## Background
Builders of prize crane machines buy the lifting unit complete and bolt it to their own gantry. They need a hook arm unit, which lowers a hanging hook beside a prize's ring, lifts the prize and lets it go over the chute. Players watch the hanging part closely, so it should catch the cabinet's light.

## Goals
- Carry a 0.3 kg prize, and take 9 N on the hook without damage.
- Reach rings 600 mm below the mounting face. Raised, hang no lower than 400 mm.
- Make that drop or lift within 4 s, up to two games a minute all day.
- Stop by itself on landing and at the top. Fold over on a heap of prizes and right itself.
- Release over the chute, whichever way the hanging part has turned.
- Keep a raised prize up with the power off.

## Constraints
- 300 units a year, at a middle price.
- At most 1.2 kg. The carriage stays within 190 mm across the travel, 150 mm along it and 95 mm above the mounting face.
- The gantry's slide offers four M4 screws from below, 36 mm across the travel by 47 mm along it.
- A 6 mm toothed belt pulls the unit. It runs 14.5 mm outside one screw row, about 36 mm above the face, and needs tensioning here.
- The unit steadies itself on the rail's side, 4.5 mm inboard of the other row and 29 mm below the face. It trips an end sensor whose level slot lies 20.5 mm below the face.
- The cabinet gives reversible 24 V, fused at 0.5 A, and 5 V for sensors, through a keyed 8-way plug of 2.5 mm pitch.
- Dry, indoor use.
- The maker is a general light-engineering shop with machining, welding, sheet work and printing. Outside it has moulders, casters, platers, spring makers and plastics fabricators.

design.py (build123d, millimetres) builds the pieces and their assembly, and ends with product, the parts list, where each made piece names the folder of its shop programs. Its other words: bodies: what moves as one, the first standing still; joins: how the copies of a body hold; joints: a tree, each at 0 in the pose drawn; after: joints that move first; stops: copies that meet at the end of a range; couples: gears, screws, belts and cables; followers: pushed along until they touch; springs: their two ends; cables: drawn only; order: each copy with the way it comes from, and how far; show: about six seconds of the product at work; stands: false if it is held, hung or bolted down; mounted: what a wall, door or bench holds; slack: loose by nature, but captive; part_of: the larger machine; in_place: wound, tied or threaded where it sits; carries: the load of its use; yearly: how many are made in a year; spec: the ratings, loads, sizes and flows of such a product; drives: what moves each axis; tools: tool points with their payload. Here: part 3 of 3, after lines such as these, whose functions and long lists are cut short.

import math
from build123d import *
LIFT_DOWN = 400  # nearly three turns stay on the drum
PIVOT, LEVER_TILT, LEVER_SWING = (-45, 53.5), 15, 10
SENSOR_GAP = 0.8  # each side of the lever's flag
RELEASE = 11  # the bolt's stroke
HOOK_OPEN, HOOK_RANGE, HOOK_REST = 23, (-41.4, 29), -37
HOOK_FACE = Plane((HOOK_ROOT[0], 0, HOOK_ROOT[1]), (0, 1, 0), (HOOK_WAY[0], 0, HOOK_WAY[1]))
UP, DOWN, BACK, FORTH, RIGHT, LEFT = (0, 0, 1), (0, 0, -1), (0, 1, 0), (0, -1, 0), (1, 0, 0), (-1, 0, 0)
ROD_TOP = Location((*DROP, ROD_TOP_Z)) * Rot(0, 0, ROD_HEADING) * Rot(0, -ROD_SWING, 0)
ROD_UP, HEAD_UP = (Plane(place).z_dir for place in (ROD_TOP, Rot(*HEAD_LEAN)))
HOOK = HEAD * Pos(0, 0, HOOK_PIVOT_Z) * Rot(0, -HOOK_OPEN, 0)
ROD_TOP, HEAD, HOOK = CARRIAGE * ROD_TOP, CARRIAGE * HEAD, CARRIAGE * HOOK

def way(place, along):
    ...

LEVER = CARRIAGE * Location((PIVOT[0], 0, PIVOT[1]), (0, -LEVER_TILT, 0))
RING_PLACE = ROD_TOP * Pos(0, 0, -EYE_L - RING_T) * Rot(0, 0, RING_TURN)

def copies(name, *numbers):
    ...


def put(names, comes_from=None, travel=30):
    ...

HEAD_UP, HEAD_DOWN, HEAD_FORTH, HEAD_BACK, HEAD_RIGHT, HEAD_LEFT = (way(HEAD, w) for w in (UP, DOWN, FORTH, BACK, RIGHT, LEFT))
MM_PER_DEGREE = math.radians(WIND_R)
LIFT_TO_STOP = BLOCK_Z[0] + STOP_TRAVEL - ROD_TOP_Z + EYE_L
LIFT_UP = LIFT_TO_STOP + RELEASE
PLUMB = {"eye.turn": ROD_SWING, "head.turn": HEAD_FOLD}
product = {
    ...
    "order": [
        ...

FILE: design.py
        {"group": "guide", "steps": [
            put("Guide bracket-1"), put(["Top switch-1", "Top switch lever-1"], BACK), put(copies("Switch screw", 1, 2), LEFT), put(copies("Switch nut", 1, 2), RIGHT)]},
        put("@guide", DOWN), put(copies("Bracket screw", 1, 2), DOWN, 60),
        put("Stop spring-1", DOWN, 60), put("Stop block-1", DOWN, 40), put("Stop pin-1", LEFT), put("Stop pin-2", RIGHT),
        {"group": "finger", "steps": [put("Finger-1"), put("Pulley sleeve-2", DOWN), put("Pulley-2", DOWN), put("Axle screw-2", DOWN), put("Nut-3", UP, 10)]},
        # The finger's screws are only pushed in: their toothed washers hold them while the nuts are driven from above
        put("@finger", DOWN, 60), put(copies("Finger screw", 1, 2), DOWN, 12), put(copies("Nut", 4, 5), UP, 60),
        {"group": "bracket", "steps": [put("Motor bracket-1"), put(copies("Clinch nut", 3, 4, 5, 6), BACK)]},
        {"group": "winch", "steps": [
            put(["Gear case-1", "Gear cover-1", "Output shaft-1", "Motor can-1", "Motor end cap-1", *copies("Motor terminal", 1, 2)]),
            put("@bracket", BACK, 60), put(copies("Case screw", 1, 2, 3, 4), FORTH, 60), put("Drive pin-1", RIGHT)]},
        put("@winch", UP), put(copies("Foot screw", 1, 2), UP, 70),
        {"group": "lever", "steps": [put("Slack lever-1"), put("Lever hub-1", FORTH), put("Clinch nut-7", BACK), put("Pulley sleeve-1", FORTH), put("Pulley-1", FORTH), put("Axle screw-1", FORTH)]},
        {"group": "back", "steps": [
            put("Rear plate-1"), put(["Lever stop-1", "Drum axle-1"], BACK), put("Grommet-1", RIGHT), put(["Cord keeper-1", "Spring seat-1"], FORTH),
            put(copies("Plate screw", 1, 2, 3, 4), FORTH), put("Plate screw-5", BACK),
            put("@lever", FORTH), put("Pivot post-1", FORTH), put("Slack spring-1", FORTH),
            put("Pivot bracket-1", UP, 40), put("Pivot screw-1", FORTH), put("Pivot screw-2", BACK),
            {"put": ["Slack sensor-1"], "path": [(0, -SENSOR_GAP, 0), way(LEVER, (-30, 0, 0))]}, put("Sensor screw-1", FORTH), put("Sensor plug-1", way(LEVER, LEFT)),
            put("Drum-1", FORTH, 40), {"put": ["Wound cord-1"], "in_place": "wound"}]},
        put("@back", BACK, 50), put(copies("Foot screw", 3, 4), UP, 90),
        put("Wire clamp-1", BACK), put("Cable clip-1", RIGHT), put("Tie mount-1", DOWN), put("Harness plug-1", BACK),
        put(copies("Flag terminal", 1, 2), BACK), {"put": [*copies("Trunk tie", 1, 2), *copies("Branch tie", 1, 2, 3), "Relief tie-1"], "in_place": "tied"},
        {"group": "hook", "steps": [put("Hook block-1"), put("Hook-1", way(HOOK * HOOK_FACE.location, UP), 15), put("Counterweight-1", way(HOOK, LEFT))]},
        {"group": "top", "steps": [put("Top block-1"), put("Rod seat-1", HEAD_UP, 50)]},
        {"group": "rod", "steps": [put("Rod-1"), put("Ring clamp-1", way(ROD_TOP, UP)), put("Ring screw-1", way(RING_PLACE, RIGHT)), put("Leader eye-1", way(ROD_TOP, UP))]},
        # Rod, cap, top block, spring and bolt are strung on the leader first, and it is knotted at the bolt's mouth with the bolt pressed on its stop
        {"group": "head", "steps": [
            put("Knuckle-1"), put("@hook", HEAD_DOWN), put("Hook pivot-1", HEAD_FORTH), put("Collar-1", HEAD_UP, 40), put("Collar screw-1", HEAD_BACK),
            put("Foot block-1", HEAD_UP), put(copies("Neck screw", 1, 2), HEAD_UP, 40),
            put("Right channel-1", HEAD_RIGHT), put("Core screw-4", HEAD_RIGHT),
            put("Draw bolt-1", HEAD_UP, 100), put("Release spring-1", HEAD_UP, 100), put("@top", HEAD_UP, 50), put("Core screw-3", HEAD_RIGHT),
            put("Left channel-1", HEAD_LEFT), put(copies("Core screw", 1, 2), HEAD_LEFT),
            put(copies("Cover washer", 1, 2), HEAD_FORTH), put("Cover half-1", HEAD_FORTH), put(copies("Cover screw", 1, 2), HEAD_FORTH),
            put(copies("Cover washer", 3, 4), HEAD_BACK), put("Cover half-2", HEAD_BACK), put(copies("Cover screw", 3, 4), HEAD_BACK),
            put("Cap-1", HEAD_UP), put(copies("Cap screw", 1, 2), HEAD_UP)]},
        put("@rod", DOWN), {"put": ["Link-1"], "in_place": "opened"}, put("@head", HEAD_DOWN),
    ],
    # The head swings plumb and drops beside a prize's ring, until the slack lever signals. The winch lifts it to the top stop, with the ring if the player has placed it well.
    # Over the chute the winch winds on: the rod holds the head down, the leader lifts the draw bolt and tips the hook, and the ring slides off.
    "show": [
        {"move": {**PLUMB, "hook": HOOK_REST}, "seconds": 0.8},
        {"move": {"drum": 810}, "seconds": 1.8, "steady": True},
        {"move": {"slack lever": LEVER_SWING}, "seconds": 0.25},
        {"move": {"slack lever": 0}, "seconds": 0.25},
        {"move": {"drum": -LIFT_TO_STOP / MM_PER_DEGREE}, "seconds": 2.1, "steady": True},
        {"move": {"drum": -LIFT_UP / MM_PER_DEGREE, "rod": RELEASE, "hook": HOOK_RANGE[1]}, "seconds": 0.5},
        {"move": {"drum": -LIFT_TO_STOP / MM_PER_DEGREE, "rod": 0, "hook": HOOK_REST}, "seconds": 0.5},
    ],
    "carries": [{"on": ["Hook-1"], "newtons": 3}],
    "stands": False,
    "mounted": ["Main plate-1"],
    "part_of": "prize crane machine",
    "spec": {"grams": 1000, "volts": 24, "watts": 4, "loads": [{"on": "Hook-1", "newtons": 9, "way": HEAD_DOWN}],
             "work": [{"drive": "drum", "by": "motor", "out": "lift", "travel": LIFT_UP + LIFT_DOWN, "newtons": 6.4, "rated": 170}]},
}
